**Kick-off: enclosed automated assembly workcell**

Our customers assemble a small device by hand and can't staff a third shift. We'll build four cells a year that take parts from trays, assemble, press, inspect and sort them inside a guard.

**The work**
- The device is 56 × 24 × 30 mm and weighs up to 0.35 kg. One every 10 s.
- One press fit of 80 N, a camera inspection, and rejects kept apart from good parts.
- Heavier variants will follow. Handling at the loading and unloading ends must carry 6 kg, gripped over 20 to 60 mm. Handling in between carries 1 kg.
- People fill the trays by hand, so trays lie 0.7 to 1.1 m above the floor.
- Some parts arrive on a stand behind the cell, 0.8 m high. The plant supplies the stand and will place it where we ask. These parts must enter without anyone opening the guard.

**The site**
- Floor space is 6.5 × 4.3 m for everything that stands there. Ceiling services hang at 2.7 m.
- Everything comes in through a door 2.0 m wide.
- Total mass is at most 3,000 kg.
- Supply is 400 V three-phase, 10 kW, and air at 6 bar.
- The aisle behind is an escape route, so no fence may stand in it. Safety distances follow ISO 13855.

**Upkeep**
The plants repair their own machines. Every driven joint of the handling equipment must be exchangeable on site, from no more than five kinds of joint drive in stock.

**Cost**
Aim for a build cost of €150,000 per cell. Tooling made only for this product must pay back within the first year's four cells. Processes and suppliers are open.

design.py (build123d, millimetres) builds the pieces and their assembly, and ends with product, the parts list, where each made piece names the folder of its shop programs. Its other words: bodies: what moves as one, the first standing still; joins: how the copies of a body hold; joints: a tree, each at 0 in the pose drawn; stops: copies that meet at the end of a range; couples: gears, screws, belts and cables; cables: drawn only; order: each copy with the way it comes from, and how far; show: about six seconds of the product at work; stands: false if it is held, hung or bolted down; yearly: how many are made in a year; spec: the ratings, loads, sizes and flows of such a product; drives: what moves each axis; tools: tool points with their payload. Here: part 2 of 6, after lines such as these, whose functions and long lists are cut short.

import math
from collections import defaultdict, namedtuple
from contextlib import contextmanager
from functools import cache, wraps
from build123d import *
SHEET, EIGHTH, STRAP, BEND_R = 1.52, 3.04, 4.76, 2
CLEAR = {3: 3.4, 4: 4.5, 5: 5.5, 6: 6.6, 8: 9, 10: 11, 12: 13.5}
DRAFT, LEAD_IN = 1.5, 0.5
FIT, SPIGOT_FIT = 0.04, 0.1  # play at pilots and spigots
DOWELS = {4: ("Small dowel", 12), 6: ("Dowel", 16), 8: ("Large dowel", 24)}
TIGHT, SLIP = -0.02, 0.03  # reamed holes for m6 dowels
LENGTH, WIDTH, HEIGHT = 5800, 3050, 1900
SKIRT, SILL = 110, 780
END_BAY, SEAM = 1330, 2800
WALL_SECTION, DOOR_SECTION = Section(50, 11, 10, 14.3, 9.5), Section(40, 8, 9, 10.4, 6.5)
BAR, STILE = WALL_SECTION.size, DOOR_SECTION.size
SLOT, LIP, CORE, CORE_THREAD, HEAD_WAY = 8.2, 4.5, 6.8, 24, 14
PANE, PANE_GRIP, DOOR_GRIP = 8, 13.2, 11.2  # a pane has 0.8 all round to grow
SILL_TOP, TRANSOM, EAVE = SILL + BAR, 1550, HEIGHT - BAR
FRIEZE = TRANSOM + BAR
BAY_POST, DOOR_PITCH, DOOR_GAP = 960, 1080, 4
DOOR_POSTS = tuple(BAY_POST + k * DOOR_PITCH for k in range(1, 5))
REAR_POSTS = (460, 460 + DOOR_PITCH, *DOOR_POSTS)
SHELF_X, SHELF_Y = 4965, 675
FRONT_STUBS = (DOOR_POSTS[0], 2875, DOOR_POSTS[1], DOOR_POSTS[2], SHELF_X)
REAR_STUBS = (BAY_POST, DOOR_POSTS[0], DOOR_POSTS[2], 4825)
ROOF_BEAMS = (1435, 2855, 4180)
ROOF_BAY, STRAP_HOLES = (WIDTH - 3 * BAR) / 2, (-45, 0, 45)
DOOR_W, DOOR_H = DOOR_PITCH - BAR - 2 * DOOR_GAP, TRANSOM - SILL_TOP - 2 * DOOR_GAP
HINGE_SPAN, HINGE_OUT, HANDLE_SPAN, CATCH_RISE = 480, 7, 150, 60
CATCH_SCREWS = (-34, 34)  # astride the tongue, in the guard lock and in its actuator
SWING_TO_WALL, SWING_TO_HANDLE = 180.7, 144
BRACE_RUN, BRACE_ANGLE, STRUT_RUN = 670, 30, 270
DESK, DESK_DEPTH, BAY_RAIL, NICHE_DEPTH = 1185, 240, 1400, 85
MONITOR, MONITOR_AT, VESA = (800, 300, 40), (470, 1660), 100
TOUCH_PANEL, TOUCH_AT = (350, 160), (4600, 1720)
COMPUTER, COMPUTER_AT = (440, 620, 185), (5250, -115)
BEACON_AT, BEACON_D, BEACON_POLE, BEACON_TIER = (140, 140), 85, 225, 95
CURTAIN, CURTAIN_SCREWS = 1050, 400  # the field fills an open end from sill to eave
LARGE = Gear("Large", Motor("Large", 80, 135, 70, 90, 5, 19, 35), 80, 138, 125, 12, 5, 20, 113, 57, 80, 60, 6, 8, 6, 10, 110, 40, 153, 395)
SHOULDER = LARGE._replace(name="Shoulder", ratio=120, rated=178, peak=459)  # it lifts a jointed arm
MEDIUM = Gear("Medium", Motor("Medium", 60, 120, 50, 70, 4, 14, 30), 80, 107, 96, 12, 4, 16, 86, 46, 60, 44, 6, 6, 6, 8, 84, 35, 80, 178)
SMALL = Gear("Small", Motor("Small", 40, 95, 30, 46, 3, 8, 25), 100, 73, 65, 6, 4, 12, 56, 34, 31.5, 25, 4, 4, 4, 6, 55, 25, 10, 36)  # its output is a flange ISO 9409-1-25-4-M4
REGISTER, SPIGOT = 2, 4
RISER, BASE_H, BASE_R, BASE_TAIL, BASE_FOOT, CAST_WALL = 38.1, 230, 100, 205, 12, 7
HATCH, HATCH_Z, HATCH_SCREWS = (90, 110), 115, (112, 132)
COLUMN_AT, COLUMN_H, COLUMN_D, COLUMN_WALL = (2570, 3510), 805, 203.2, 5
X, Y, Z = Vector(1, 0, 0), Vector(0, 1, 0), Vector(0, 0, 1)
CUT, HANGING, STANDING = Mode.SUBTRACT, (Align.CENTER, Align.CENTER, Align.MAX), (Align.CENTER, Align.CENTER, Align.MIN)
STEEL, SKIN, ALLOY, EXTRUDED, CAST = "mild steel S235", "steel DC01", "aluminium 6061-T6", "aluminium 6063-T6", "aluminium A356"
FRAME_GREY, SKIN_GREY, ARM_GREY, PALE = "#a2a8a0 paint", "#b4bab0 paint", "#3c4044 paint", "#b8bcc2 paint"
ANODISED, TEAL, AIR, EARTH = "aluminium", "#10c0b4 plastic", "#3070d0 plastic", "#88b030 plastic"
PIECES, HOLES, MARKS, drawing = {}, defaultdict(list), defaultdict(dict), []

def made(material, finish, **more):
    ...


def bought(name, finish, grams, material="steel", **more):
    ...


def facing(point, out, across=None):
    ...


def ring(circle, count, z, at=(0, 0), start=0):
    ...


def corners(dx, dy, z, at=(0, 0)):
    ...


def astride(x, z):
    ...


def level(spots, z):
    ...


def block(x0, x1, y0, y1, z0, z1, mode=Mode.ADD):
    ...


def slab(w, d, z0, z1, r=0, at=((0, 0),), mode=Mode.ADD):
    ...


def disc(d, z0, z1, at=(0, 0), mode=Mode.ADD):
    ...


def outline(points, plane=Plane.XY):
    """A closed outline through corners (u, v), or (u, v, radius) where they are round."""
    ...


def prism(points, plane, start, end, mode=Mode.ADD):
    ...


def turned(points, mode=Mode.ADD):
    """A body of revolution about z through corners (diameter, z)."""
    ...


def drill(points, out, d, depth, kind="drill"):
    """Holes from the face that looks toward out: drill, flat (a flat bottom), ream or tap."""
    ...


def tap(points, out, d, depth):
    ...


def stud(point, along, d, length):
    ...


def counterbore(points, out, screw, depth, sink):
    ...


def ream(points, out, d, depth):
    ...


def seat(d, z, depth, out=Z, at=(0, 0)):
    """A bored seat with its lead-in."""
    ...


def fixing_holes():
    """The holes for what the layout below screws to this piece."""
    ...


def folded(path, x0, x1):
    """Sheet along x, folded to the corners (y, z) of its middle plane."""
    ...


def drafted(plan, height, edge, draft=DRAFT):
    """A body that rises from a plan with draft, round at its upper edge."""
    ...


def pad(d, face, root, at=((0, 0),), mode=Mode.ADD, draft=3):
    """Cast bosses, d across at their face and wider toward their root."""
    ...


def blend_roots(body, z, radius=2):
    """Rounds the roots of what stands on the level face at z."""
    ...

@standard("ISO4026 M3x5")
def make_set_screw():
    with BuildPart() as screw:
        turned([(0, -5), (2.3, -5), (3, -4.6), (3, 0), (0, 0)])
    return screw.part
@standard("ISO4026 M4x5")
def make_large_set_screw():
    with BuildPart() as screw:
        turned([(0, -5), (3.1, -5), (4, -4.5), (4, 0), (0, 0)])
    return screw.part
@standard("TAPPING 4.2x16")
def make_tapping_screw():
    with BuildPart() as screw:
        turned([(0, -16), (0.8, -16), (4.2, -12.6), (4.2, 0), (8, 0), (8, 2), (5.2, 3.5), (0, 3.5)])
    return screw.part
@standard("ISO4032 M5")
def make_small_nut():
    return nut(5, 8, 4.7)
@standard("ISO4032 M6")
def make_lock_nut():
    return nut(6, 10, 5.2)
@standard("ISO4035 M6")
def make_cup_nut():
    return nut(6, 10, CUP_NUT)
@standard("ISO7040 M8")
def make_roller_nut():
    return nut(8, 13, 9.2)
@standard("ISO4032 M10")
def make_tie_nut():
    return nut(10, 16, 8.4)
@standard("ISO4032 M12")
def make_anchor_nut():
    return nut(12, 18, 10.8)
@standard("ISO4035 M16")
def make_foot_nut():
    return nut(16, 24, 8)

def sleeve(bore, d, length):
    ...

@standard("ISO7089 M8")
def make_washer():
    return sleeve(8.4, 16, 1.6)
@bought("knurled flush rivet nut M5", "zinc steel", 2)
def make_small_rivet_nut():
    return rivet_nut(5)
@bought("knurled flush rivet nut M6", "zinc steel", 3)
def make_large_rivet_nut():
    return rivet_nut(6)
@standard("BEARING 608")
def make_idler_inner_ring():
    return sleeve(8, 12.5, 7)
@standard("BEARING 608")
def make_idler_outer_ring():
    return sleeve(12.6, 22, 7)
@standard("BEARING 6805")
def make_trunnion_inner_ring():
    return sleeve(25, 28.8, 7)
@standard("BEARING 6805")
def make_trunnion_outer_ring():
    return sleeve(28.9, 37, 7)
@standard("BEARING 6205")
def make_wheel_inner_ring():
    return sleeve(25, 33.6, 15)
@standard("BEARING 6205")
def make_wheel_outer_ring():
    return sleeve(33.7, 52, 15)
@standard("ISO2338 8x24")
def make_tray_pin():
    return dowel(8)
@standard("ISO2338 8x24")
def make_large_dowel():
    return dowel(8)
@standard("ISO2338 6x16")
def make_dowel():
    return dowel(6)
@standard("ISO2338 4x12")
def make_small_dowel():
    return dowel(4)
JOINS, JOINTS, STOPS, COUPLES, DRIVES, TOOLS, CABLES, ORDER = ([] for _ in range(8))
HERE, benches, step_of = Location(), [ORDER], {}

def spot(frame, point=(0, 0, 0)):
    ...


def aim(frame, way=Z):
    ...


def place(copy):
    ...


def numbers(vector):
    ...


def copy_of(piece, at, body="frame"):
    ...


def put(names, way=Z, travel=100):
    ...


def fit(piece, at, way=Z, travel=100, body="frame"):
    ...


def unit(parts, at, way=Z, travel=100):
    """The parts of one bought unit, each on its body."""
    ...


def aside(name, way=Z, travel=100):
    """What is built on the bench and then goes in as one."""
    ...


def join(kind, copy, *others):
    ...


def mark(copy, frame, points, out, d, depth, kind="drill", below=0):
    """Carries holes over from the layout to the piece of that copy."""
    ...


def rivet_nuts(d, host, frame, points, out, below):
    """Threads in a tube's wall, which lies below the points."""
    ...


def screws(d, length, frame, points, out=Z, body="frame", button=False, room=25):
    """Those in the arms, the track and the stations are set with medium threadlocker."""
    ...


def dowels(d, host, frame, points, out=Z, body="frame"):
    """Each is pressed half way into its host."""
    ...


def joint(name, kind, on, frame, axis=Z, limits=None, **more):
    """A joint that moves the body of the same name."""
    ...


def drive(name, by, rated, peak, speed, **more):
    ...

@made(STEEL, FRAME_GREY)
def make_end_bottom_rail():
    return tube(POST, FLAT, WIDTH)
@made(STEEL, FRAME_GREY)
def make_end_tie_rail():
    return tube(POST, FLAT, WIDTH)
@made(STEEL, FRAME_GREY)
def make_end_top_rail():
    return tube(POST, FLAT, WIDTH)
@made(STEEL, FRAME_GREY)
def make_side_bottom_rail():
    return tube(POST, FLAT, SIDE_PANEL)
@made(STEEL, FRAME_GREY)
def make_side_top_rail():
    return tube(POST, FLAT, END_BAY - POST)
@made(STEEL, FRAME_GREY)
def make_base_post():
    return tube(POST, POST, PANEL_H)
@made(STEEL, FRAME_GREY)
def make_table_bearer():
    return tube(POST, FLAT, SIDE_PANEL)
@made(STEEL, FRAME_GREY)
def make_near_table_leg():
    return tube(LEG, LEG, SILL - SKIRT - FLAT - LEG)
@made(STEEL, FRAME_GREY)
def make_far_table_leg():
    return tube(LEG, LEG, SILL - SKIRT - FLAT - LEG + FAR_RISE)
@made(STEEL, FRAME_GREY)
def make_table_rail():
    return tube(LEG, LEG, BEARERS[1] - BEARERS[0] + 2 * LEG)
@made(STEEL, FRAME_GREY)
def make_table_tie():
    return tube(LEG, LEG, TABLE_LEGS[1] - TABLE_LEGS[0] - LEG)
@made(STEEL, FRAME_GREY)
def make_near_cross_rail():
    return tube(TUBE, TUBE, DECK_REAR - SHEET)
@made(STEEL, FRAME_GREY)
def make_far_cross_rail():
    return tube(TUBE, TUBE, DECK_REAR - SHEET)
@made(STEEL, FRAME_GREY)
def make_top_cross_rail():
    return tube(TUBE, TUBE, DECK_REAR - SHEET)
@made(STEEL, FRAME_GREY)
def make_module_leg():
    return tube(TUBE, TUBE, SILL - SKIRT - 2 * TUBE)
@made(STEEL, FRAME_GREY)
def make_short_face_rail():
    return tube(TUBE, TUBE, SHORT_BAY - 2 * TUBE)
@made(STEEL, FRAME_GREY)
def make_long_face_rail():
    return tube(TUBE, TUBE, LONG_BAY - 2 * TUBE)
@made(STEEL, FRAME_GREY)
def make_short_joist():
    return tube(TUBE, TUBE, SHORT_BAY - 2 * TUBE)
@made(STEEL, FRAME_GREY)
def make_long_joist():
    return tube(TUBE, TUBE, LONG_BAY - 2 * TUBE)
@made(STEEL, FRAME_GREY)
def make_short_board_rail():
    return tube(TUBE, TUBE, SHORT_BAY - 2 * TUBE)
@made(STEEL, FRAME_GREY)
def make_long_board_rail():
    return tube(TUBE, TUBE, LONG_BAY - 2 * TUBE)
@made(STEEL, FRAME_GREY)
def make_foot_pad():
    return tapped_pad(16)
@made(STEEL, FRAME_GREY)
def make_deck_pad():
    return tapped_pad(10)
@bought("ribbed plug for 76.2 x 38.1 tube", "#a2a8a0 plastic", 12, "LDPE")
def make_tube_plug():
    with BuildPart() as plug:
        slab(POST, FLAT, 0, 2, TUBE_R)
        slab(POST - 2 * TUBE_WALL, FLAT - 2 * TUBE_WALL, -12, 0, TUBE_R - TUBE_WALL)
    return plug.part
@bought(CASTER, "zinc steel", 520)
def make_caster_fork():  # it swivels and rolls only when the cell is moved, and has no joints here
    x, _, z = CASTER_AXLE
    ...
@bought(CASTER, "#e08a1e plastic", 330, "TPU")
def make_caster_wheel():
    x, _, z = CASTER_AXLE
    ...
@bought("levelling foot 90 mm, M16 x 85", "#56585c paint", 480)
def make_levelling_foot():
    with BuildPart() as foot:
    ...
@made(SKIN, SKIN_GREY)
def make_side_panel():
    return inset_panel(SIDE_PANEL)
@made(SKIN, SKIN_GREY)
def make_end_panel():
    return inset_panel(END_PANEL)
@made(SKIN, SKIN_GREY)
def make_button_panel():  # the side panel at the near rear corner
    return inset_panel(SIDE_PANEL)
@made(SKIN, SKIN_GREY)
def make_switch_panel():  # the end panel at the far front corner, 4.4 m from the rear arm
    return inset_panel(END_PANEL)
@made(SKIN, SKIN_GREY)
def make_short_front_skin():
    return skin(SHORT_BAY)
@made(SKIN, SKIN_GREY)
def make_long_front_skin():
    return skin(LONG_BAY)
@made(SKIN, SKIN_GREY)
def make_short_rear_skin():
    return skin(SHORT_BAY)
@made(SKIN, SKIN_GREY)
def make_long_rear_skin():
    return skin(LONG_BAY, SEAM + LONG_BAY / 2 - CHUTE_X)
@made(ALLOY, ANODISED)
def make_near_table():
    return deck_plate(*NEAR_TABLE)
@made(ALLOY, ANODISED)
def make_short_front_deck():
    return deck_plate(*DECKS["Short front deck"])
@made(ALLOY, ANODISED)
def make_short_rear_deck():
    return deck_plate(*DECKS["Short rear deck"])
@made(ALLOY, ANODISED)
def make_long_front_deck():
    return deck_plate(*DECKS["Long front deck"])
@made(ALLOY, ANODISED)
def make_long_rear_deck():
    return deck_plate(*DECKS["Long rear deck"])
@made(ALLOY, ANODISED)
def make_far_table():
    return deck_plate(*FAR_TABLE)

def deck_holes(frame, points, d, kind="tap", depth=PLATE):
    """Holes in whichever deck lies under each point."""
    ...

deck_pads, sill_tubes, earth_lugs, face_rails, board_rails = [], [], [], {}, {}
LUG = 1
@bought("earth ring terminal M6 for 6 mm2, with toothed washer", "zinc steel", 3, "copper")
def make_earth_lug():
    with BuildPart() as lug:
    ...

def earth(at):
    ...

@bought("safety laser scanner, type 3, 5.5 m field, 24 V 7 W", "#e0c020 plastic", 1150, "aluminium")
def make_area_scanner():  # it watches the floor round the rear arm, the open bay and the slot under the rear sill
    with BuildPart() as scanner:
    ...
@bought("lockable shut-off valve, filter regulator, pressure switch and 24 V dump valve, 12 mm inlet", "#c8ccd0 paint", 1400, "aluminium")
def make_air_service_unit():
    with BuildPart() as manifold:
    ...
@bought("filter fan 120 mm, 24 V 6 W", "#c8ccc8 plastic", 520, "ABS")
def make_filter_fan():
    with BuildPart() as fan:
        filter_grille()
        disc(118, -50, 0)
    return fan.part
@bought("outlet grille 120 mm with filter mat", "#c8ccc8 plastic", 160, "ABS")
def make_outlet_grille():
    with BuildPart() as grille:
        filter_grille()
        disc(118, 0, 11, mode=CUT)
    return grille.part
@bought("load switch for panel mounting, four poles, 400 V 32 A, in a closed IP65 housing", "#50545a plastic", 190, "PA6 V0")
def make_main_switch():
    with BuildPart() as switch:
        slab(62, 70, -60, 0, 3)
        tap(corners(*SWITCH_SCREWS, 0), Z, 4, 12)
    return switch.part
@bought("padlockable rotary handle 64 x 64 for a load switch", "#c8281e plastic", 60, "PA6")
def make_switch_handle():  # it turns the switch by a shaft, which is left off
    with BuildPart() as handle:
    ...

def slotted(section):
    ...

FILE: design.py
def profile(length, section=WALL_SECTION):
    with BuildPart() as bar:
        extrude(slotted(section), length)
        fixing_holes()
    return bar.part


def mitred(run, angle):
    """A brace that rises at angle from a post to a rail."""
    a = math.radians(angle)
    with BuildPart() as bar:
        extrude(Plane.XY.offset(-BAR) * slotted(DOOR_SECTION), run / math.cos(a) + 2 * BAR)
        split(bisect_by=Plane((0, 0, 0), z_dir=(0, -math.sin(a), math.cos(a))))
        split(bisect_by=Plane((0, 0, run / math.cos(a)), z_dir=(0, -math.cos(a), -math.sin(a))))
        fixing_holes()
    return bar.part


def pane(width, height, grip=PANE_GRIP):
    """A pane for a clear opening; its edges stand in the slots."""
    with BuildPart() as sheet:
        slab(width + 2 * grip, height + 2 * grip, -PANE / 2, PANE / 2)
        fixing_holes()
    return sheet.part


def roof_pane(width):
    """Its corners are cut off to clear the posts."""
    with BuildPart() as sheet:
        slab(width + 2 * PANE_GRIP, ROOF_BAY + 2 * PANE_GRIP, -PANE / 2, PANE / 2)
        chamfer(sheet.edges().filter_by(Axis.Z), 2 * PANE_GRIP)
        fixing_holes()
    return sheet.part


def clear_bay(posts, k):
    edges = (BAR / 2, *posts, LENGTH - BAR / 2)
    return edges[k + 1] - edges[k] - BAR


@made(EXTRUDED, ANODISED)
def make_front_near_post():
    return profile(HEIGHT - SILL)


@made(EXTRUDED, ANODISED)
def make_front_far_post():
    return profile(HEIGHT - SILL)


@made(EXTRUDED, ANODISED)
def make_rear_near_post():
    return profile(HEIGHT - SILL)


@made(EXTRUDED, ANODISED)
def make_rear_far_post():
    return profile(HEIGHT - SILL)


@made(EXTRUDED, ANODISED)
def make_front_sill():
    return profile(LENGTH - 2 * BAR)


@made(EXTRUDED, ANODISED)
def make_rear_sill():
    return profile(LENGTH - 2 * BAR)


@made(EXTRUDED, ANODISED)
def make_front_eave():
    return profile(LENGTH - 2 * BAR)


@made(EXTRUDED, ANODISED)
def make_rear_eave():
    return profile(LENGTH - 2 * BAR)


@made(EXTRUDED, ANODISED)
def make_front_transom():
    return profile(LENGTH - BAY_POST - 1.5 * BAR)


@made(EXTRUDED, ANODISED)
def make_rear_transom():
    return profile(LENGTH - 2 * BAR)


@made(EXTRUDED, ANODISED)
def make_bay_post():
    return profile(EAVE - SILL_TOP)


@made(EXTRUDED, ANODISED)
def make_bay_rail():
    return profile(BAY_POST - 1.5 * BAR)


@made(EXTRUDED, ANODISED)
def make_door_post():
    return profile(TRANSOM - SILL_TOP)


@made(EXTRUDED, ANODISED)
def make_stub_post():
    return profile(EAVE - FRIEZE)


@made(EXTRUDED, ANODISED)
def make_near_eave():
    return profile(WIDTH - 2 * BAR)


@made(EXTRUDED, ANODISED)
def make_far_eave():
    return profile(WIDTH - 2 * BAR)


@made(EXTRUDED, ANODISED)
def make_rafter():
    return profile(WIDTH - 2 * BAR)


@made(EXTRUDED, ANODISED)
def make_first_ridge_bar():
    return profile(clear_bay(ROOF_BEAMS, 0))


@made(EXTRUDED, ANODISED)
def make_second_ridge_bar():
    return profile(clear_bay(ROOF_BEAMS, 1))


@made(EXTRUDED, ANODISED)
def make_third_ridge_bar():
    return profile(clear_bay(ROOF_BEAMS, 2))


@made(EXTRUDED, ANODISED)
def make_fourth_ridge_bar():
    return profile(clear_bay(ROOF_BEAMS, 3))


@made(EXTRUDED, ANODISED)
def make_brace():
    return mitred(BRACE_RUN, BRACE_ANGLE)


@made(EXTRUDED, ANODISED)
def make_shelf_strut():
    return mitred(STRUT_RUN, 45)


@made(EXTRUDED, ANODISED)
def make_shelf_arm():
    return profile(SHELF_Y - BAR / 2)


@made(EXTRUDED, ANODISED)
def make_shelf_tie():
    return profile(SHELF_Y - 1.5 * BAR)


@made(EXTRUDED, ANODISED)
def make_shelf_rail():
    return profile(LENGTH - SHELF_X - 1.5 * BAR)


@made(EXTRUDED, ANODISED)
def make_shelf_hanger():
    return profile(EAVE - FRIEZE)


@made(EXTRUDED, ANODISED)
def make_door_stile():
    return profile(DOOR_H, DOOR_SECTION)


@made(EXTRUDED, ANODISED)
def make_door_rail():
    return profile(DOOR_W - 2 * STILE, DOOR_SECTION)


CLEAR_PANE, GREEN_PANE, SMOKED_PANE = "clear", "#8fc0b4 clear plastic", "#9a9cb4 clear plastic"


@made("PC", CLEAR_PANE)
def make_first_roof_pane():
    return roof_pane(clear_bay(ROOF_BEAMS, 0))


@made("PC", CLEAR_PANE)
def make_second_roof_pane():
    return roof_pane(clear_bay(ROOF_BEAMS, 1))


@made("PC", CLEAR_PANE)
def make_third_roof_pane():
    return roof_pane(clear_bay(ROOF_BEAMS, 2))


@made("PC", CLEAR_PANE)
def make_fourth_roof_pane():
    return roof_pane(clear_bay(ROOF_BEAMS, 3))


@made("PC", CLEAR_PANE)
def make_beacon_pane():
    return roof_pane(clear_bay(ROOF_BEAMS, 0))


@made("PC", GREEN_PANE)
def make_door_pane():
    return pane(DOOR_W - 2 * STILE, DOOR_H - 2 * STILE, DOOR_GRIP)


@made("PC", GREEN_PANE)
def make_far_bay_pane():
    return pane(clear_bay(DOOR_POSTS, 4), TRANSOM - SILL_TOP)


@made("PC", GREEN_PANE)
def make_frieze_pane():
    return pane(DOOR_PITCH - BAR, EAVE - FRIEZE)


@made("PC", GREEN_PANE)
def make_middle_frieze_pane():
    return pane(clear_bay(FRONT_STUBS, 1), EAVE - FRIEZE)


@made("PC", GREEN_PANE)
def make_narrow_frieze_pane():
    return pane(clear_bay(FRONT_STUBS, 2), EAVE - FRIEZE)


@made("PC", SMOKED_PANE)
def make_near_bay_pane():
    return pane(clear_bay(REAR_POSTS, 0), TRANSOM - SILL_TOP)


@made("PC", SMOKED_PANE)
def make_near_frieze_pane():
    return pane(clear_bay(REAR_STUBS, 0), EAVE - FRIEZE)


@made("PC", SMOKED_PANE)
def make_rear_frieze_pane():
    return pane(clear_bay(REAR_STUBS, 1), EAVE - FRIEZE)


@made("PC", SMOKED_PANE)
def make_long_frieze_pane():
    return pane(clear_bay(REAR_STUBS, 2), EAVE - FRIEZE)


@made("PC", SMOKED_PANE)
def make_short_frieze_pane():
    return pane(clear_bay(REAR_STUBS, 3), EAVE - FRIEZE)


@made("PC", SMOKED_PANE)
def make_far_frieze_pane():
    return pane(clear_bay(REAR_STUBS, 4), EAVE - FRIEZE)


for name in ("Door pane", "Far bay pane"):
    PIECES[f"Rear {name.lower()}"] = {**PIECES[name], "finish": SMOKED_PANE}


@made("ABS", "#a4b4a0 plastic")
def make_desk_panel():
    return pane(BAY_POST - 1.5 * BAR, DESK - SILL_TOP - PANE_GRIP)


@made("ABS", "#a4b4a0 plastic")
def make_screen_panel():
    with BuildPart() as panel:
        add(pane(clear_bay(FRONT_STUBS, 4), EAVE - FRIEZE))
        middle = (TOUCH_AT[0] - (FRONT_STUBS[3] + SHELF_X) / 2, TOUCH_AT[1] - (FRIEZE + EAVE) / 2)
        slab(TOUCH_PANEL[0] - 48, TOUCH_PANEL[1] - 28, -PANE / 2, PANE / 2, 6, [middle], CUT)
    return panel.part


@bought("slot nut M6 for slot 8", "zinc steel", 14)
def make_slot_nut():
    flank = [(3.9, -2), (3.9, -LIP), (8, -LIP), (8, -7.5), (4.5, -11)]
    with BuildPart() as body:
        prism(flank + [(-y, z) for y, z in flank[::-1]], Plane.YZ, -10, 10)
        tap([(0, 0, -2)], Z, 6, 9)
    return body.part


@bought("die-cast angle bracket 40 x 40 for slot 8", "aluminium", 45, "aluminium")
def make_angle_bracket():
    with BuildPart() as bracket:
        prism([(0, 0), (42, 0), (42, 6), (6, 42), (0, 42)], Plane.XZ, -18, 18)
        block(6, 42, -14, 14, 6, 42, CUT)
        drill([(28, 0, 6)], Z, CLEAR[6], 6)
        drill([(6, 0, 28)], X, CLEAR[6], 6)
    return bracket.part


@made("aluminium 5052-H32", ANODISED)
def make_ridge_strap():
    with BuildPart() as strap:
        slab(120, 40, 0, STRAP, 4)
        drill([(x, 0, STRAP) for x in STRAP_HOLES], Z, CLEAR[6], STRAP)
    return strap.part


@made("aluminium 5052-H32", ANODISED)
def make_sash_strap():
    span = STILE_SLOT - POST_SLOT
    with BuildPart() as strap:
        slab(span + 26, 40, 0, STRAP, 4)
        drill([(side * span / 2, 0, STRAP) for side in (-1, 1)], Z, CLEAR[6], STRAP)
    return strap.part


HINGE = "profile hinge 50/40, die-cast zinc"
POST_SLOT, STILE_SLOT = -(BAR + DOOR_GAP) / 2, (STILE + DOOR_GAP) / 2  # from the hinge pin


@bought(HINGE, "aluminium", 70, "zinc")
def make_post_leaf():
    with BuildPart() as leaf:
        block(POST_SLOT - 12, 0, -5, 0, -28, 28)
        disc(2 * HINGE_OUT - 1, -28, 28, (0, -HINGE_OUT))
        block(-HINGE_OUT - 1, HINGE_OUT, -2 * HINGE_OUT, 0, -12.05, 12.05, CUT)
        disc(6, -13, 13, (0, -HINGE_OUT))
        drill([(POST_SLOT, -5, 12)], -Y, CLEAR[6], 5)
    return leaf.part


@bought(HINGE, "aluminium", 55, "zinc")
def make_door_leaf():
    with BuildPart() as leaf:
        block(HINGE_OUT + 1, STILE_SLOT + 12, -5, 0, -28, 28)
        block(0, HINGE_OUT + 1, -5, 0, -12, 12)
        disc(2 * HINGE_OUT - 1, -12, 12, (0, -HINGE_OUT))
        disc(6.1, -12, 12, (0, -HINGE_OUT), CUT)
        drill([(STILE_SLOT, -5, -12)], -Y, CLEAR[6], 5)
    return leaf.part


@bought("bridge handle 150, M6", "black plastic", 85, "PA6-GF30")
def make_handle():
    half = HANDLE_SPAN / 2
    with BuildPart() as handle:
        prism([(0, -half - 13), (-62, -half - 13, 30), (-62, half + 13, 30), (0, half + 13), (0, half - 13), (-42, half - 13, 14), (-42, 13 - half, 14), (0, 13 - half)], Plane.YZ, -14, 14)
        chamfer([e for e in handle.edges() if abs(e.center().X) > 13 and e.center().Y < -1], 4)
        counterbore([(0, -62, z) for z in (-half, half)], -Y, 6, 62, 56)
    return handle.part


@bought("coded guard locking switch, spring-applied bolt 1000 N, 50 N catch, 24 V, two channels", "#8c9094 plastic", 260, "PBT-GF30")
def make_door_switch():  # its bolt frees the door's tongue only when all drives stand still
    with BuildPart() as switch:
        block(-14, 32, 0, 6, -48, 48)
        block(32, 68, 2, 22, -20, 90)
        block(32, 68, STILE + 6 - BAR, 22, -20, 20)
        block(44, 54, STILE + 6 - BAR, 16, -12, 12, CUT)
        drill([(0, 6, z) for z in CATCH_SCREWS], Y, CLEAR[6], 6)
    return switch.part


@bought("coded actuator with locking tongue and catch magnet", "#8c9094 plastic", 55, "PBT-GF30")
def make_door_magnet():
    with BuildPart() as magnet:
        block(-15, 15, 0, 6, -48, 48)
        block(-3, 3, 6, 24, -10, 10)
        drill([(3, 16, 0)], X, 8, 6)
        drill([(0, 6, z) for z in CATCH_SCREWS], Y, CLEAR[6], 6)
    return magnet.part


BAY_X = (BAR + 2, BAY_POST - BAR / 2 - 2)
BAY_SCREWS = (200, 785)
DESK_LEAD, NICHE_LEAD = (730, 195, DESK + SHEET), (MONITOR_AT[0] + 160, NICHE_DEPTH + SHEET, MONITOR_AT[1] - 80)
DESK_FOLD = [(2, DESK + SHEET / 2), (DESK_DEPTH, DESK + SHEET / 2), (130, BAY_RAIL - 10), (BAR + SHEET / 2, BAY_RAIL - 10), (BAR + SHEET / 2, BAY_RAIL + 40)]
NICHE_FOLD = [(4, BAY_RAIL + BAR + SHEET / 2), (NICHE_DEPTH + SHEET / 2, BAY_RAIL + BAR + SHEET / 2), (NICHE_DEPTH + SHEET / 2, EAVE - SHEET / 2), (4, EAVE - SHEET / 2)]


def vesa(y):
    return [(MONITOR_AT[0] + dx, y, MONITOR_AT[1] + dz) for dx, dz, _ in corners(VESA, VESA, 0)]


@made(SKIN, SKIN_GREY)
def make_keyboard_shelf():
    with BuildPart() as shelf:
        folded(DESK_FOLD, *BAY_X)
        drill([(x, BAR + SHEET, BAY_RAIL + BAR / 2) for x in BAY_SCREWS], Y, 7, SHEET)
        drill([DESK_LEAD], Z, 22, SHEET)
        fixing_holes()
    return shelf.part


@made(SKIN, SKIN_GREY)
def make_shelf_cheek():
    with BuildPart() as cheek:
        prism([(BAR + 1, DESK), (DESK_DEPTH + 1, DESK, 3), (131, BAY_RAIL - 9, 3), (BAR + 1, BAY_RAIL - 9)], Plane.XY, 0, SHEET)
    return cheek.part


@made(SKIN, SKIN_GREY)
def make_monitor_niche():
    with BuildPart() as niche:
        folded(NICHE_FOLD, *BAY_X)
        drill([(x, BAR / 2, z) for x in BAY_SCREWS for z in (BAY_RAIL + BAR + SHEET, EAVE)], Z, 7, SHEET)
        drill(vesa(NICHE_DEPTH + SHEET), Y, CLEAR[4], SHEET)  # VESA 100
        drill([NICHE_LEAD], Y, 22, SHEET)
    return niche.part


@bought("32 inch bar monitor, 24 V 40 W, VESA 100", "#78c8b8 plastic", 5200, "ABS")
def make_monitor():
    with BuildPart() as monitor:
        slab(*MONITOR[:2], NICHE_DEPTH - 8 - MONITOR[2], NICHE_DEPTH - 8, 4)
        slab(MONITOR[0] - 30, MONITOR[1] - 30, NICHE_DEPTH - 10, NICHE_DEPTH - 8, mode=CUT)
        slab(240, 160, 0, NICHE_DEPTH - 8 - MONITOR[2], 10)
        tap(corners(VESA, VESA, 0), -Z, 4, 10)
    return monitor.part


@bought("industrial USB keyboard", "#4a4a48 plastic", 1100, "ABS")
def make_keyboard():
    with BuildPart() as keyboard:
        slab(600, 170, 0, 16, 6)
        slab(24, 24, 16, 23, at=[(29 * (i - 9.5), 30 * j) for i in range(20) for j in range(-2, 3)])
    return keyboard.part


@bought("USB mouse", "#4a4a48 plastic", 90, "ABS")
def make_mouse():
    with BuildPart() as mouse:
        slab(66, 116, 0, 36, 32)
        fillet(mouse.faces().sort_by(Axis.Z)[-1].edges(), 24)
    return mouse.part


TOUCH_SCREWS = (TOUCH_PANEL[0] - 20, TOUCH_PANEL[1] - 40)


@bought("14 inch bar touch panel, 24 V 15 W", TEAL, 1500, "ABS")
def make_touch_panel():
    with BuildPart() as panel:
        slab(*TOUCH_PANEL, 0, 22, 4)
        slab(TOUCH_PANEL[0] - 24, TOUCH_PANEL[1] - 24, 21, 22, mode=CUT)
        slab(TOUCH_PANEL[0] - 50, TOUCH_PANEL[1] - 30, -40, 0, 6)
        tap(corners(*TOUCH_SCREWS, 0), -Z, 4, 10)
    return panel.part


COMPUTER_SCREWS = corners(360, 300, 0, (0, 390))


@bought("industrial vision computer, 230 V 300 W, fused", TEAL, 14000)
def make_vision_computer():
    w, d, h = COMPUTER
    with BuildPart() as case:
        block(-w / 2, w / 2, 0, d, 0, h)
        fillet(case.edges().filter_by(Axis.Y), 4)
        block(-w / 2, -w / 2 + 130, d, d + 45, 20, h)  # power supply
        tap(COMPUTER_SCREWS, -Z, 5, 10)
    return case.part


@made("aluminium 5052-H32", ANODISED)
def make_computer_shelf():
    with BuildPart() as shelf:
        slab(LENGTH - SHELF_X + BAR / 2, SHELF_Y - 1.5 * BAR - 4, 0, STRAP, 3)
        fixing_holes()
    return shelf.part


BEACON = "three-tier LED stack light on a pole, 24 V 6 W"


@bought(BEACON, "aluminium", 420, "aluminium")
def make_beacon_pole():
    top = BEACON_POLE + 3 * BEACON_TIER
    with BuildPart() as pole:
        turned([(12, 0), (100, 0), (100, 8), (44, 8), (36, 28), (25, 28), (25, top), (BEACON_D, top), (BEACON_D - 6, top + 8), (0, top + 8), (0, BEACON_POLE), (12, BEACON_POLE)])
        drill(ring(76, 3, 8), Z, CLEAR[5], 8)
    return pole.part


@bought(BEACON, "#1040c0 plastic", 130, "PC")
def make_blue_tier():
    return sleeve(25, BEACON_D, BEACON_TIER)


@bought(BEACON, "#d0cc18 plastic", 130, "PC")
def make_yellow_tier():
    return sleeve(25, BEACON_D, BEACON_TIER)


@bought(BEACON, "#c8401c plastic", 130, "PC")
def make_red_tier():
    return sleeve(25, BEACON_D, BEACON_TIER)


@bought(f"safety light curtain bar {CURTAIN} mm, type 4, 14 mm resolution, 24 V", "aluminium", 900, "aluminium")
def make_light_curtain():  # on a corner post's end face, so that its beams pass outside the braces
    with BuildPart() as bar:
        block(-CURTAIN / 2, CURTAIN / 2, 9, BAR / 2 + 9, 0, 15)
        slab(30, 20, 0, 6, at=astride(CURTAIN_SCREWS, 0))
        drill(astride(CURTAIN_SCREWS, 6), Z, CLEAR[6], 6)
    return bar.part


@bought("reset push button 22 mm, one NO contact", "#28345c plastic", 30, "PA6")
def make_reset_button():
    with BuildPart() as button:
        turned([(0, 0), (30, 0), (30, 10), (23, 10), (23, 12), (0, 12)])
        stud((0, 0, 0), -Z, 22, 18)
        disc(19, -45, -18)
    return button.part


@bought("emergency stop button 22 mm, two NC contacts", "#c8281e plastic", 60, "PA6")
def make_stop_button():
    with BuildPart() as button:
        turned([(0, 0), (30, 0), (30, 10), (20, 10), (20, 18), (40, 18), (40, 26), (28, 31), (0, 31)])
        stud((0, 0, 0), -Z, 22, 18)
        disc(19, -45, -18)
    return button.part


@bought("panel nut M22 x 1", "black plastic", 4, "PA6")
def make_panel_nut():
    with BuildPart() as body:
        disc(29, 0, 6)
        tap([(0, 0, 6)], Z, 22, 6)
    return body.part


slot_steps = {}


def bar(piece, frame, start, along, way=Z, body="frame", travel=100):
    return fit(piece, frame * facing(start, along, X if along == Z else Z.cross(along).normalized()), aim(frame, way), travel, body)


def butt(frame, through, out, ends, section=WALL_SECTION, body="frame"):
    """M8 screws, seated on a slot's floor, into the tapped cores of the profiles that butt there: ends are (copy, middle of its end)."""
    mouths = [Vector(p) + out * section.size for _, p in ends]
    mark(through, frame, mouths, out, CLEAR[8], section.size)
    mark(through, frame, mouths, out, HEAD_WAY, LIP)
    for copy, p in ends:
        mark(copy, frame, [p], out, 8, CORE_THREAD, "tap")
    screws(8, section.size + 5, frame, [p - out * (section.size / 2 - section.floor) for p in mouths], out, body)


def slot_screws(host, frame, points, out, grip, body="frame"):
    """M6 screws into slot nuts, which slide into their profile on the bench."""
    if host not in slot_steps:
        bench, step = step_of[host]
        slot_steps[host] = {"put": [], "from": numbers(aim(place(host), -Z)), "travel": 0}
        bench.insert(bench.index(step), {"group": f"{host} with nuts", "steps": [{"put": [host]}, slot_steps[host]]})
        step["put"] = [f"@{host} with nuts"]
    for p in points:
        slot_steps[host]["put"].append(copy_of("Slot nut", facing(spot(frame, p), aim(frame, out), aim(place(host))), body))
        slot_steps[host]["travel"] = max(slot_steps[host]["travel"], round(spot(place(host).inverse() * frame, p).Z) + 30)
    return screws(6, 16 if grip > 3 else 12, frame, [Vector(p) + out * grip for p in points], out, body, button=True)


def bracket(frame, corner, rail, along, post):
    """An angle bracket under a rail that leaves a post."""
    at = frame * facing(corner, -Z, along)
    fit("Angle bracket", at, aim(at, X + Z).normalized(), 60)
    slot_screws(rail, at, [(28, 0, 0)], Z, 6)
    slot_screws(post, at, [(0, 0, 28)], X, 6)


def glaze(piece, y, x0, x1, z0, z1):
    return fit(piece, facing(((x0 + x1) / 2, y, (z0 + z1) / 2), -Y, X), Z, 1100)


def fit_in_panel(piece, its_nut, d, panel, at):
    fit(piece, at, aim(at), 60)
    fit(its_nut, at * Pos(0, 0, -SHEET - 6), aim(at, -Z), 120)
    mark(panel, at, [(0, 0, 0)], Z, d + 0.5, SHEET)

def long_wall(side, y, posts, stubs, lower, upper):
    """One long wall, built aside. lower names the panes by the left edge of their bay, upper in order from left to right."""
    front, far, wall = side == "Front", LENGTH - BAR / 2, {}
    feet = [(rail, p + Z * BAR) for rail, p in sill_tubes if abs(p.Y - y) < 1]
    for rail, p in feet:
        rivet_nuts(6, rail, HERE, [p], Z, BAR)
    with aside(f"{side.lower()} wall", Z if front else Y, 1200):
        sill = wall["sill"] = bar(f"{side} sill", HERE, (BAR, y, SILL + BAR / 2), X)
        for x in posts:
            wall[x] = bar("Door post", HERE, (x, y, SILL_TOP), Z)
        if front:
            wall[BAY_POST] = bar("Bay post", HERE, (BAY_POST, y, SILL_TOP), Z)
        uprights = sorted(x for x in wall if x != "sill")
        butt(HERE, sill, -Z, [(wall[x], (x, y, SILL_TOP)) for x in uprights])
        for x0, x1 in zip((BAR / 2, *uprights), (*uprights, far)):
            if x0 in lower:
                glaze(lower[x0], y, x0, x1, SILL_TOP, DESK - PANE_GRIP if lower[x0] == "Desk panel" else TRANSOM)
        start = BAY_POST + BAR / 2 if front else BAR
        transom = wall["transom"] = bar(f"{side} transom", HERE, (start, y, TRANSOM + BAR / 2), X, travel=400)
        with_posts = [(wall[x], (x, y, TRANSOM)) for x in posts]
        butt(HERE, transom, Z, with_posts)
        first = (transom, (BAR, y, TRANSOM + BAR / 2))
        if front:
            wall["rail"] = bar("Bay rail", HERE, (BAR, y, BAY_RAIL + BAR / 2), X, -Y)
            butt(HERE, wall[BAY_POST], -X, [(transom, (start, y, TRANSOM + BAR / 2))])
            butt(HERE, wall[BAY_POST], X, [(wall["rail"], (start - BAR, y, BAY_RAIL + BAR / 2))])
            first = (wall["rail"], (BAR, y, BAY_RAIL + BAR / 2))
        short = wall["stubs"] = {x: bar("Shelf hanger" if x == SHELF_X else "Stub post", HERE, (x, y, FRIEZE), Z) for x in stubs}
        butt(HERE, transom, -Z, [(short[x], (x, y, FRIEZE)) for x in stubs if x not in (*posts, SHELF_X)])
        for x0, x1, piece in zip((start - BAR / 2, *stubs), (*stubs, far), upper):
            wall[piece] = glaze(piece, y, x0, x1, FRIEZE, EAVE)
            for x in (x for x in posts if x0 < x < x1):  # a notch over the post's screw
                mark(wall[piece], HERE, [(x, y - PANE / 2, FRIEZE - PANE_GRIP)], -Y, 24, PANE, "flat")
        eave = wall["eave"] = bar(f"{side} eave", HERE, (BAR, y, EAVE + BAR / 2), X)
        butt(HERE, eave, Z, [(copy, (x, y, EAVE)) for x, copy in {**short, **({BAY_POST: wall[BAY_POST]} if front else {})}.items()])
        for key, x, out, middle in (("near", BAR, -X, first), ("far", LENGTH - BAR, X, (transom, (LENGTH - BAR, y, TRANSOM + BAR / 2)))):
            wall[key] = bar(f"{side} {key} post", HERE, (x + out.X * BAR / 2, y, SILL), Z, out)
            butt(HERE, wall[key], out, [(sill, (x, y, SILL + BAR / 2)), middle, (eave, (x, y, EAVE + BAR / 2))])
    for _, p in feet:
        mark(sill, HERE, [p], Z, CLEAR[6], BAR)
        mark(sill, HERE, [p], Z, HEAD_WAY, LIP)
    screws(6, 50, HERE, [p - Z * (BAR / 2 - WALL_SECTION.floor) for _, p in feet])
    inward = Y if front else -Y
    lug = facing(Vector(END_BAY - 60, y, SILL + BAR / 2) + inward * BAR / 2, inward, Z)
    earth(lug)
    slot_screws(sill, lug, [(0, 0, 0)], Z, LUG)
    return wall


def build_roof():
    """The rafters span from wall to wall in one length; the ridge bars lie between them."""
    z, middle, ridge = EAVE + BAR / 2, WIDTH / 2, []
    edges, sizes = (BAR / 2, *ROOF_BEAMS, LENGTH - BAR / 2), ("First", "Second", "Third", "Fourth")
    with aside("roof", Y, 300):
        beams = [bar("Near eave", HERE, (edges[0], BAR, z), Y)]
        for size, x0, x1 in zip(sizes, edges, edges[1:]):
            ridge.append(bar(f"{size} ridge bar", HERE, (x0 + BAR / 2, middle, z), X))
            if x0 in ROOF_BEAMS:
                fit("Ridge strap", facing((x0, middle, EAVE), -Z, X), -Z)
                for host, x in zip((ridge[-2], beams[-1], ridge[-1]), STRAP_HOLES):
                    slot_screws(host, HERE, [(x0 + x, middle, EAVE)], -Z, STRAP)
            else:
                butt(HERE, beams[0], -X, [(ridge[0], (BAR, middle, z))])
            beams.append(bar("Rafter" if x1 in ROOF_BEAMS else "Far eave", HERE, (x1, BAR, z), Y))
            butt(HERE, beams[-1], X, [(ridge[-1], (x1 - BAR / 2, middle, z))])
        for size, x0, x1 in zip(sizes, edges, edges[1:]):
            for out in (-Y, Y):
                piece = "Beacon pane" if size == "First" and out == -Y else f"{size} roof pane"
                fit(piece, Pos((x0 + x1) / 2, middle + out.Y * (ROOF_BAY + BAR) / 2, z), out, 1500)
        at = Pos(*BEACON_AT, z + PANE / 2)
        tiers = [copy_of(f"{colour} tier", at * Pos(0, 0, BEACON_POLE + k * BEACON_TIER)) for k, colour in enumerate(("Blue", "Yellow", "Red"))]
        put([copy_of("Beacon pole", at), *tiers])
        mark("Beacon pane-1", at, ring(76, 3, 0), Z, CLEAR[5], PANE)
        mark("Beacon pane-1", at, [(0, 0, 0)], Z, 12, PANE)
        screws(5, 25, at, ring(76, 3, 8))
        put([copy_of("Small nut", at * facing(p, -Z)) for p in ring(76, 3, -PANE)], -Z, 40)
    return beams[1:-1], (beams[0], beams[-1])


LATCH_SLOT, HINGE_HEIGHTS = STILE_SLOT + DOOR_W - STILE, (-HINGE_SPAN / 2, HINGE_SPAN / 2)


def sash(frame, glass, body):
    """The frame stands on the wall's face at the hinge pins, half way up; x runs across the bay and y inward."""
    near, far, y, half = DOOR_GAP / 2, DOOR_GAP / 2 + DOOR_W, STILE / 2, DOOR_H / 2
    stile = bar("Door stile", frame, (STILE_SLOT, y, -half), Z, body=body)
    levels = (STILE / 2 - half, half - STILE / 2)
    rails = [bar("Door rail", frame, (near + STILE, y, z), X, X, body) for z in levels]
    butt(frame, stile, -X, [(rail, (near + STILE, y, z)) for rail, z in zip(rails, levels)], DOOR_SECTION, body)
    fit(glass, frame * facing(((near + far) / 2, y, 0), -Y, X), aim(frame, X), 1000, body)
    closing = fit("Door stile", frame * facing((LATCH_SLOT, y, -half), Z, -X), aim(frame, X), body=body)
    butt(frame, closing, X, [(rail, (far - STILE, y, z)) for rail, z in zip(rails, levels)], DOOR_SECTION, body)
    return stile, closing


def fix_sash(frame, posts, glass):
    """Where the column leaves no room for a door, the sash is strapped to its posts."""
    with aside("fixed sash", aim(frame, -Y), 150):
        stiles = sash(frame, glass, "frame")
    for post, stile, slots in zip(posts, stiles, ((POST_SLOT, STILE_SLOT), (POST_SLOT + DOOR_PITCH, LATCH_SLOT))):
        put([copy_of("Sash strap", frame * facing((sum(slots) / 2, 0, z), -Y, X)) for z in HINGE_HEIGHTS], aim(frame, -Y))
        for host, x in zip((post, stile), slots):
            slot_screws(host, frame, [(x, 0, z) for z in HINGE_HEIGHTS], -Y, STRAP)


def hang_door(name, frame, hinge_post, latch_post, glass, swing):
    catch = frame * Pos(POST_SLOT + DOOR_PITCH, BAR, CATCH_RISE) * Rot(0, 180, 0)
    switch = fit("Door switch", catch, aim(frame, Y))
    step = step_of[slot_screws(latch_post, catch, [(0, 0, z) for z in CATCH_SCREWS], Y, 6)[0]][1]
    step["path"] = [numbers(Vector(step.pop("from")) * step.pop("travel")), numbers(aim(catch, X * 200)), numbers(aim(catch, Y * -200))]  # in through the doorway
    with aside(name, aim(frame, -Y), 150):
        stile, closing = sash(frame, glass, name)
        fit("Handle", frame * Pos(LATCH_SLOT, 0, 0), aim(frame, -Y), body=name)
        slot_screws(closing, frame, [(LATCH_SLOT, 0, side * HANDLE_SPAN / 2) for side in (-1, 1)], -Y, 6, name)
        magnet = fit("Door magnet", frame * Pos(LATCH_SLOT, STILE, CATCH_RISE), aim(frame, Y), body=name)
        slot_screws(closing, frame, [(LATCH_SLOT, STILE, CATCH_RISE + z) for z in CATCH_SCREWS], Y, 6, name)
        for z in HINGE_HEIGHTS:
            unit({"Post leaf": "frame", "Door leaf": name}, frame * Pos(0, 0, z), aim(frame, -Y))
        slot_screws(stile, frame, [(STILE_SLOT, 0, z - 12) for z in HINGE_HEIGHTS], -Y, 5, name)
    slot_screws(hinge_post, frame, [(POST_SLOT, 0, z + 12) for z in HINGE_HEIGHTS], -Y, 5)
    joint(name, "hinge", "frame", frame * Pos(0, -HINGE_OUT, 0), -Z, (0, swing), holds_by="hand")  # shut, the magnet of its switch holds it
    STOPS.append({"joint": name, "at": 0, "between": [magnet, switch]})


def fit_brace(piece, frame, run, angle, post, rail):
    """The frame stands in the corner under the rail, with y along it."""
    a = math.radians(angle)
    rise = run * math.tan(a)
    brace = bar(piece, frame, (0, 0, -rise), Vector(0, math.cos(a), math.sin(a)), (Y - Z).normalized())
    butt(frame, post, -Y, [(brace, (0, 0, -rise))])
    butt(frame, rail, Z, [(brace, (0, run, 0))])


def build_desk(wall):
    with aside("keyboard shelf", Y, 260):
        shelf = fit("Keyboard shelf", HERE)
        for x, out in ((BAY_X[0] - SHEET, -X), (BAY_X[1], X)):
            join("weld", fit("Shelf cheek", facing((x, 0, 0), X, Y), out), shelf)
        fit_grommet(shelf, Pos(DESK_LEAD))
        fit_in_panel("Stop button", "Panel nut", 22, shelf, Pos(885, 85, DESK + SHEET))
        fit_in_panel("Reset button", "Panel nut", 22, shelf, Pos(712, 85, DESK + SHEET))
    slot_screws(wall["rail"], HERE, [(x, BAR, BAY_RAIL + BAR / 2) for x in BAY_SCREWS], Y, SHEET)
    fit_grommet(fit("Monitor niche", HERE, Y), facing(NICHE_LEAD, Y))
    slot_screws(wall["rail"], HERE, [(x, BAR / 2, BAY_RAIL + BAR) for x in BAY_SCREWS], Z, SHEET)
    slot_screws(wall["eave"], HERE, [(x, BAR / 2, EAVE) for x in BAY_SCREWS], -Z, SHEET)
    fit("Monitor", facing((MONITOR_AT[0], NICHE_DEPTH, MONITOR_AT[1]), -Y, X), -Y)
    screws(4, 10, HERE, vesa(NICHE_DEPTH + SHEET), Y, button=True)
    for piece, x, y in (("Keyboard", 370, 105), ("Mouse", 790, 90)):
        join("rests", fit(piece, Pos(x, y, DESK + SHEET), -Y, 250), shelf)


def fit_touch_panel(wall):
    at = facing((TOUCH_AT[0], (BAR - PANE) / 2, TOUCH_AT[1]), -Y, X)
    fit("Touch panel", at, -Y)
    mark(wall["Screen panel"], at, corners(*TOUCH_SCREWS, 0), Z, CLEAR[4], PANE)
    screws(4, 16, at, corners(*TOUCH_SCREWS, -PANE), -Z)


def build_computer_bay(wall, eave):
    low, high, far = TRANSOM + BAR / 2, EAVE - BAR, LENGTH - BAR / 2
    arms = [bar("Shelf arm", HERE, (x, BAR, low), Y, Y) for x in (SHELF_X, far)]
    butt(HERE, wall["transom"], -Y, [(arms[0], (SHELF_X, BAR, low))])
    bracket(HERE, (far, BAR, TRANSOM), arms[1], Y, wall["far"])
    fit_brace("Shelf strut", Pos(far, BAR, TRANSOM), STRUT_RUN, 45, wall["far"], arms[1])
    hangers = [fit("Shelf hanger", facing((x, SHELF_Y, FRIEZE), Z, across), Y) for x, across in ((SHELF_X, -X), (far, X))]
    for x, arm, hanger in zip((SHELF_X, far), arms, hangers):
        butt(HERE, arm, -Z, [(hanger, (x, SHELF_Y, FRIEZE))])
    butt(HERE, eave, Z, [(hangers[1], (far, SHELF_Y, EAVE))])
    tie = bar("Shelf tie", HERE, (SHELF_X, BAR, high - 20), Y, X, travel=900)
    butt(HERE, wall["stubs"][SHELF_X], -Y, [(tie, (SHELF_X, BAR, high - 20))])
    butt(HERE, hangers[0], Y, [(tie, (SHELF_X, SHELF_Y - BAR / 2, high - 20))])
    for (left, right), y, z in ((arms, SHELF_Y - BAR, low), (hangers, SHELF_Y, high + 12)):
        rail = bar("Shelf rail", HERE, (SHELF_X + BAR / 2, y, z), X, Y)
        butt(HERE, left, -X, [(rail, (SHELF_X + BAR / 2, y, z))])
        butt(HERE, right, X, [(rail, (LENGTH - BAR, y, z))])
    shelf = fit("Computer shelf", Pos((SHELF_X + far) / 2, (SHELF_Y + BAR / 2) / 2, FRIEZE), X, 900)
    for x, arm in zip((SHELF_X, far), arms):
        points = [(x, y, FRIEZE) for y in (130, 540)]
        slot_screws(arm, HERE, points, Z, STRAP)
        mark(shelf, HERE, points, Z, CLEAR[6], STRAP, below=-STRAP)
    at = Pos(*COMPUTER_AT, FRIEZE + STRAP)
    fit("Vision computer", at, -Y, 700)
    mark(shelf, at, COMPUTER_SCREWS, Z, CLEAR[5], STRAP)
    screws(5, 12, at, level(COMPUTER_SCREWS, -STRAP), -Z)


curtain_plugs = []


def fit_curtain(post, out, inward):
    foot = place(post).position + out * BAR / 2
    at = facing(foot + Z * (EAVE - SILL) / 2, out, inward.cross(out))
    fit("Light curtain", at, out)
    slot_screws(post, at, astride(CURTAIN_SCREWS, 0), Z, 6)
    curtain_plugs.append(facing(foot + inward * (BAR / 2 + 5) + Z * 30, -out, inward))


def build_guard():
    front = long_wall("Front", BAR / 2, DOOR_POSTS, FRONT_STUBS, {BAR / 2: "Desk panel", DOOR_POSTS[-1]: "Far bay pane"}, ("Frieze pane", "Middle frieze pane", "Narrow frieze pane", "Frieze pane", "Screen panel"))
    fit_touch_panel(front)
    rafters, ends = build_roof()  # it lies on props until the rear wall stands
    rear = long_wall("Rear", WIDTH - BAR / 2, REAR_POSTS, REAR_STUBS, {BAR / 2: "Near bay pane", DOOR_POSTS[-1]: "Rear far bay pane"}, ("Near frieze pane", "Rear frieze pane", "Long frieze pane", "Short frieze pane", "Far frieze pane"))
    for k, (wall, y, inward) in enumerate(((front, BAR, Y), (rear, WIDTH - BAR, -Y))):
        butt(HERE, wall["eave"], -inward, [(rafter, (x, y, EAVE + BAR / 2)) for rafter, x in zip(rafters, ROOF_BEAMS)])
        for key, x, eave in (("near", BAR / 2, ends[0]), ("far", LENGTH - BAR / 2, ends[1])):
            bracket(HERE, (x, y, EAVE), eave, inward, wall[key])
        fit_brace("Brace", Pos(BAR / 2, y, EAVE) * Rot(0, 0, 180 * k), BRACE_RUN, BRACE_ANGLE, wall["near"], ends[0])
    build_desk(front)
    build_computer_bay(front, ends[1])
    for wall, inward in ((front, Y), (rear, -Y)):
        fit_curtain(wall["near"], -X, inward)
        fit_curtain(wall["far"], X, inward)
    first, second, third, fourth = DOOR_POSTS
    for side, wall, y, inward, glass, doors in (
        ("front", front, 0, Y, "Door pane", ((BAY_POST, first), (first, second), (second, third), (fourth, third))),
        ("rear", rear, WIDTH, -Y, "Rear door pane", (REAR_POSTS[:2], (third, second), (fourth, third), (first, second))),
    ):
        for k, (hinge, latch) in enumerate(doors):
            across = X if latch > hinge else -X
            frame = facing((hinge - across.X * POST_SLOT, y, (SILL_TOP + TRANSOM) / 2), across.cross(inward), across)
            if side == "rear" and hinge < COLUMN_AT[0] < latch:
                fix_sash(frame, (wall[hinge], wall[latch]), glass)
            else:
                swing = SWING_TO_HANDLE if any(hinge == other for _, other in doors) else SWING_TO_WALL
                hang_door(f"{side} door {k + 1}", frame, wall[hinge], wall[latch], glass, swing)


# ---------------------------------------------------------------- joint drives in three sizes


def flat_on(shaft, z0, z1, mode=CUT, play=0):
    block(shaft / 2 - 1 + play, shaft / 2 + 1, -shaft / 2, shaft / 2, z0, z1, mode)


def motor_case(m):
    """Stator with bearings, brake and absolute encoder; its flange lies at z = 0."""
    notch, core = m.circle / math.sqrt(2) - 2 * m.screw - 1, m.frame / 2 + 0.6
    with BuildPart() as case:
        slab(m.frame, m.frame, -m.length, 0, m.frame / 10)
        slab(m.frame, m.frame, -m.length, -m.frame / 8, at=corners(notch + m.frame, notch + m.frame, 0), mode=CUT)
        disc(m.pilot - FIT, 0, 2.5)
        block(m.frame / 2, m.frame * 0.63, -7, 7, -m.length, 22 - m.length)  # keyed socket for power, brake and encoder
        turned([(0, 3), (m.shaft + 0.06, 3), (m.shaft + 0.06, -11.95), (core, -11.95), (core, 39.95 - m.length), (m.shaft + 0.06, 39.95 - m.length), (m.shaft + 0.06, 7 - m.length), (0, 7 - m.length)], CUT)
        drill(ring(m.circle, 4, 0, start=45), Z, CLEAR[m.screw], m.frame / 8)
    return case.part


def motor_rotor(m):
    with BuildPart() as rotor:
        turned([(0, m.reach), (m.shaft - 1, m.reach), (m.shaft, m.reach - LEAD_IN), (m.shaft, -12), (m.frame / 2, -12), (m.frame / 2, 40 - m.length), (m.shaft, 40 - m.length), (m.shaft, 8 - m.length), (0, 8 - m.length)])
        flat_on(m.shaft, 5, m.reach)
    return rotor.part


def circular_spline(g):
    """With the outer ring of the crossed-roller bearing and its lip seal."""
    h = g.height
    with BuildPart() as housing:
        turned([(g.body - FIT, -REGISTER), (g.body - FIT, 0), (g.d, 0), (g.d, g.flange), (g.body, g.flange), (g.body, h - 3), (g.out + 0.04, h - 3), (g.out + 0.04, h - 6.95),
                (g.out + 10.06, h - 6.95), (g.out + 10.06, h - 15.05), (g.out + 0.06, h - 15.05), (g.out + 0.06, -REGISTER)])
        drill(ring(g.circle, g.count, g.flange), Z, CLEAR[g.screw], g.flange)
    return housing.part


def flexspline(g):
    """With the bearing's inner ring, which is the output flange."""
    h, d = g.height, g.out - FIT
    with BuildPart() as cup:
        turned([(0, h), (d - 1, h), (d, h - LEAD_IN), (d, h - 7), (g.out + 10, h - 7), (g.out + 10, h - 15), (d, h - 15), (d, 2), (g.out - 2, 2), (g.out - 2, h - 17), (0, h - 17)])
        tap(output_ring(g, h), Z, g.out_screw, 15)
        ream(output_dowel(g, h), Z, g.dowel + TIGHT, DOWELS[g.dowel][1] / 2)
        seat(16, h, 4)
    return cup.part


def wave_generator(g):
    with BuildPart() as cam:
        turned([(g.motor.shaft + FIT, 2), (g.out - 2.2, 2), (g.out - 2.2, g.flange), (g.motor.shaft + FIT, g.flange)])
        flat_on(g.motor.shaft, 2, g.flange, Mode.ADD, FIT / 2)
    return cam.part


def flange_section(g):
    pilot, spigot, floor = g.motor.pilot, g.bore - SPIGOT_FIT, g.adapter - REGISTER - 0.2
    return [(pilot + 1, -SPIGOT), (spigot - 1, -SPIGOT), (spigot, LEAD_IN - SPIGOT), (spigot, 0), (g.d, 0), (g.d, g.adapter), (g.body + 1, g.adapter),
            (g.body, g.adapter - LEAD_IN), (g.body, floor), (pilot, floor), (pilot, LEAD_IN - SPIGOT)]


def motor_flange(g):
    with BuildPart() as flange:
        turned(flange_section(g))
        drill(ring(g.circle, g.count, 0), -Z, CLEAR[g.screw], g.adapter)
        tap(ring(g.motor.circle, 4, -SPIGOT, start=45), -Z, g.motor.screw, SPIGOT + g.adapter - REGISTER)
    return flange.part


def output_ring(g, z, at=(0, 0)):
    return ring(g.out_circle, g.out_count, z, at, 45 * (g.out_count == 4))


def output_dowel(g, z, at=(0, 0)):
    return [(at[0], at[1] + g.out_circle / 2, z)]


def drive_seat(g, z, depth, out=Z, at=(0, 0)):
    """Bore and tapped ring for a joint drive."""
    seat(g.bore, z, depth, out, at)
    tap(ring(g.circle, g.count, z, at), out, g.screw, depth)


def output_seat(g, z, depth, out, at=(0, 0)):
    """Register, dowel hole and screw holes for a reducer's output flange, which bears at z."""
    seat(g.out, z + out.Z * REGISTER, REGISTER, out, at)
    drill(output_ring(g, z, at), out, CLEAR[g.out_screw], depth)
    ream(output_dowel(g, z, at), out, g.dowel + SLIP, depth)


SERVO = "AC servo motor {} W, 230 V, with 24 V brake and absolute encoder".format
REDUCER = "strain wave reducer size {}, {}:1, sealed, with crossed-roller bearing".format


@bought(SERVO(750), "black paint", 2200)
def make_large_motor_stator():
    return motor_case(LARGE.motor)


@bought(SERVO(750), "steel", 600)
def make_large_motor_rotor():
    return motor_rotor(LARGE.motor)


@bought(REDUCER(32, LARGE.ratio), "blackened steel", 1900)
def make_large_circular_spline():
    return circular_spline(LARGE)


@bought(REDUCER(32, LARGE.ratio), "steel", 1000)
def make_large_flexspline():
    return flexspline(LARGE)


@bought(REDUCER(32, LARGE.ratio), "steel", 300)
def make_large_wave_generator():
    return wave_generator(LARGE)


@bought(REDUCER(32, SHOULDER.ratio), "blackened steel", 1900)
def make_shoulder_circular_spline():
    return circular_spline(SHOULDER)


@bought(REDUCER(32, SHOULDER.ratio), "steel", 1000)
def make_shoulder_flexspline():
    return flexspline(SHOULDER)


@bought(REDUCER(32, SHOULDER.ratio), "steel", 300)
def make_shoulder_wave_generator():
    return wave_generator(SHOULDER)


@made(ALLOY, ANODISED)
def make_large_motor_flange():
    return motor_flange(LARGE)


@bought(SERVO(400), "black paint", 1200)
def make_medium_motor_stator():
    return motor_case(MEDIUM.motor)


@bought(SERVO(400), "steel", 300)
def make_medium_motor_rotor():
    return motor_rotor(MEDIUM.motor)


@bought(REDUCER(25, MEDIUM.ratio), "blackened steel", 900)
def make_medium_circular_spline():
    return circular_spline(MEDIUM)


@bought(REDUCER(25, MEDIUM.ratio), "steel", 450)
def make_medium_flexspline():
    return flexspline(MEDIUM)


@bought(REDUCER(25, MEDIUM.ratio), "steel", 150)
def make_medium_wave_generator():
    return wave_generator(MEDIUM)


@made(ALLOY, ANODISED)
def make_medium_motor_flange():
    return motor_flange(MEDIUM)


@bought(SERVO(100), "black paint", 520)
def make_small_motor_stator():
    return motor_case(SMALL.motor)


@bought(SERVO(100), "steel", 110)
def make_small_motor_rotor():
    return motor_rotor(SMALL.motor)


@bought(REDUCER(14, SMALL.ratio), "blackened steel", 340)
def make_small_circular_spline():
    return circular_spline(SMALL)


@bought(REDUCER(14, SMALL.ratio), "steel", 140)
def make_small_flexspline():
    return flexspline(SMALL)


@bought(REDUCER(14, SMALL.ratio), "steel", 40)
def make_small_wave_generator():
    return wave_generator(SMALL)


@made(ALLOY, ANODISED)
def make_small_motor_flange():
    return motor_flange(SMALL)


def fit_motor(m, at, carrier, rotor, engaged):
    motor = unit({f"{m.name} motor stator": carrier, f"{m.name} motor rotor": rotor}, at, aim(at, -Z), 60)
    length = max(n for n in (8, 10, 12, 16, 20) if n <= m.frame / 8 + engaged)
    screws(m.screw, length, at, ring(m.circle, 4, -m.frame / 8, start=45), -Z, carrier)
    joint(rotor, "hinge", carrier, at)
    return motor


def joint_drive(name, g, at, carrier, output, rpm, angle):
    """Motor, flange and reducer, made up on the bench; at is the seat on the link that carries them, angle the output's turn."""
    rotor, face = f"{name} rotor", at * Pos(0, 0, g.adapter)
    with aside(f"{name} drive", aim(at), g.motor.length + 30):
        fit(f"{g.motor.name} motor flange", at, body=carrier)
        motor = fit_motor(g.motor, at * Pos(0, 0, -SPIGOT), carrier, rotor, g.adapter + 1)
        cam = fit(f"{g.name} wave generator", face, aim(at), 50, rotor)
        with aside(f"{name} reducer", aim(at), 50):  # its dowel is pressed in over an anvil that stands in the empty cup
            _, cup = put([copy_of(f"{g.name} circular spline", face, carrier), copy_of(f"{g.name} flexspline", face * Rot(0, 0, angle), output)])
            dowels(g.dowel, cup, face * Rot(0, 0, angle), output_dowel(g, g.height), Z, output)
    screws(g.screw, g.bolt, face, ring(g.circle, g.count, g.flange), Z, carrier)
    join("glue", cam, motor[1])  # retaining compound on the flatted shaft
    COUPLES.append({"follows": rotor, "drive": name, "ratio": -g.ratio, "between": [cam, cup], "unit": True})
    drive(name, motor, g.rated, g.peak, 6 * rpm / g.ratio, brake=True)


SOCKET_SCREWS, SOCKET_TOP, SOCKET_TAIL, SOCKET_HOLE = [(0, -28, 4), (0, 28, 4)], 16, -30, 40


@bought("keyed hybrid flange socket for power, brakes, encoders, tool signals and one air line, 630 V 30 A", "zinc steel", 220, "zinc")
def make_arm_socket():
    with BuildPart() as socket:
        slab(46, 68, 0, 4, 6)
        disc(SOCKET_HOLE - 4, SOCKET_TAIL, SOCKET_TOP)
        drill(SOCKET_SCREWS, Z, CLEAR[4], 4)
    return socket.part


def fit_socket(name, at, on_deck=True):
    """Where an arm's trunk cable is plugged in, from under the deck or from outside a hatch."""
    fit("Arm socket", at, aim(at))
    screws(4, 12, at, SOCKET_SCREWS)
    if on_deck:
        deck_holes(at, SOCKET_SCREWS, 4)
        deck_holes(at, [(0, 0, 0)], SOCKET_HOLE, "flat")
    trunk_ends[name] = spot(at, (0, 0, SOCKET_TAIL))


trunk_ends = {}


def circle(r, inset=0, z=0):
    with BuildSketch(Plane.XY.offset(z)) as sketch:
        Circle(r - inset)
    return sketch.sketch


def hollow(plan, height, edge, *bosses):
    """The room in a casting that is open at its rim; bosses (d, face, spots, or d, face, spots, draft) hang from its floor."""
    top = plan.face().center().Z + height
    with BuildPart(mode=Mode.PRIVATE) as room:
        add(drafted(plan, height, edge))
        for d, face, spots, *draft in bosses:
            pad(d, face, top + 1, spots, CUT, draft[0] if draft else DRAFT if top - face > 30 else 10)
        blend_roots(room, top)
    return room.part


# ---------------------------------------------------------------- SCARA


def base_plan(inset=0, z=0):
    r, tail = BASE_R - inset, inset - BASE_TAIL
    with BuildSketch(Plane.XY.offset(z)) as sketch:
        with BuildLine():
            ThreePointArc((0, -r), (r, 0), (0, r))
            Polyline((0, r), (tail, r), (tail, -r), (0, -r))
        make_face()
        fillet(sketch.vertices().group_by(Axis.X)[0], 32 - inset)
    return sketch.sketch


def foot_plan(z=0):
    return outline([(-BASE_TAIL - 2, -135, 18), (108, -135, 18), (108, 135, 18), (-BASE_TAIL - 2, 135, 18)], Plane.XY.offset(z))


HATCH_X = -BASE_TAIL - 2


def hatch_screws(x):
    return [(x, y, HATCH_Z + z) for y, z, _ in corners(*HATCH_SCREWS, 0)]


def hatch_land(face, stock, rim):
    land, top = face - stock, HATCH_Z + 78
    foot = land - top * math.tan(math.radians(1)) * bool(stock)
    loft([outline([(x, -w), (face + 14, -w), (face + 14, w), (x, w)], Plane.XY.offset(z)) for x, w, z in ((foot, 70, rim), (land, 65, top))])


def hatch_window(face):
    """A hand reaches the motor's plug through it."""
    prism([(i * HATCH[0] / 2, HATCH_Z + j * HATCH[1] / 2, 10) for i, j in ((-1, -1), (1, -1), (1, 1), (-1, 1))], Plane.YZ, face, face + 16, CUT)
    tap(hatch_screws(face), -X, 4, 15)
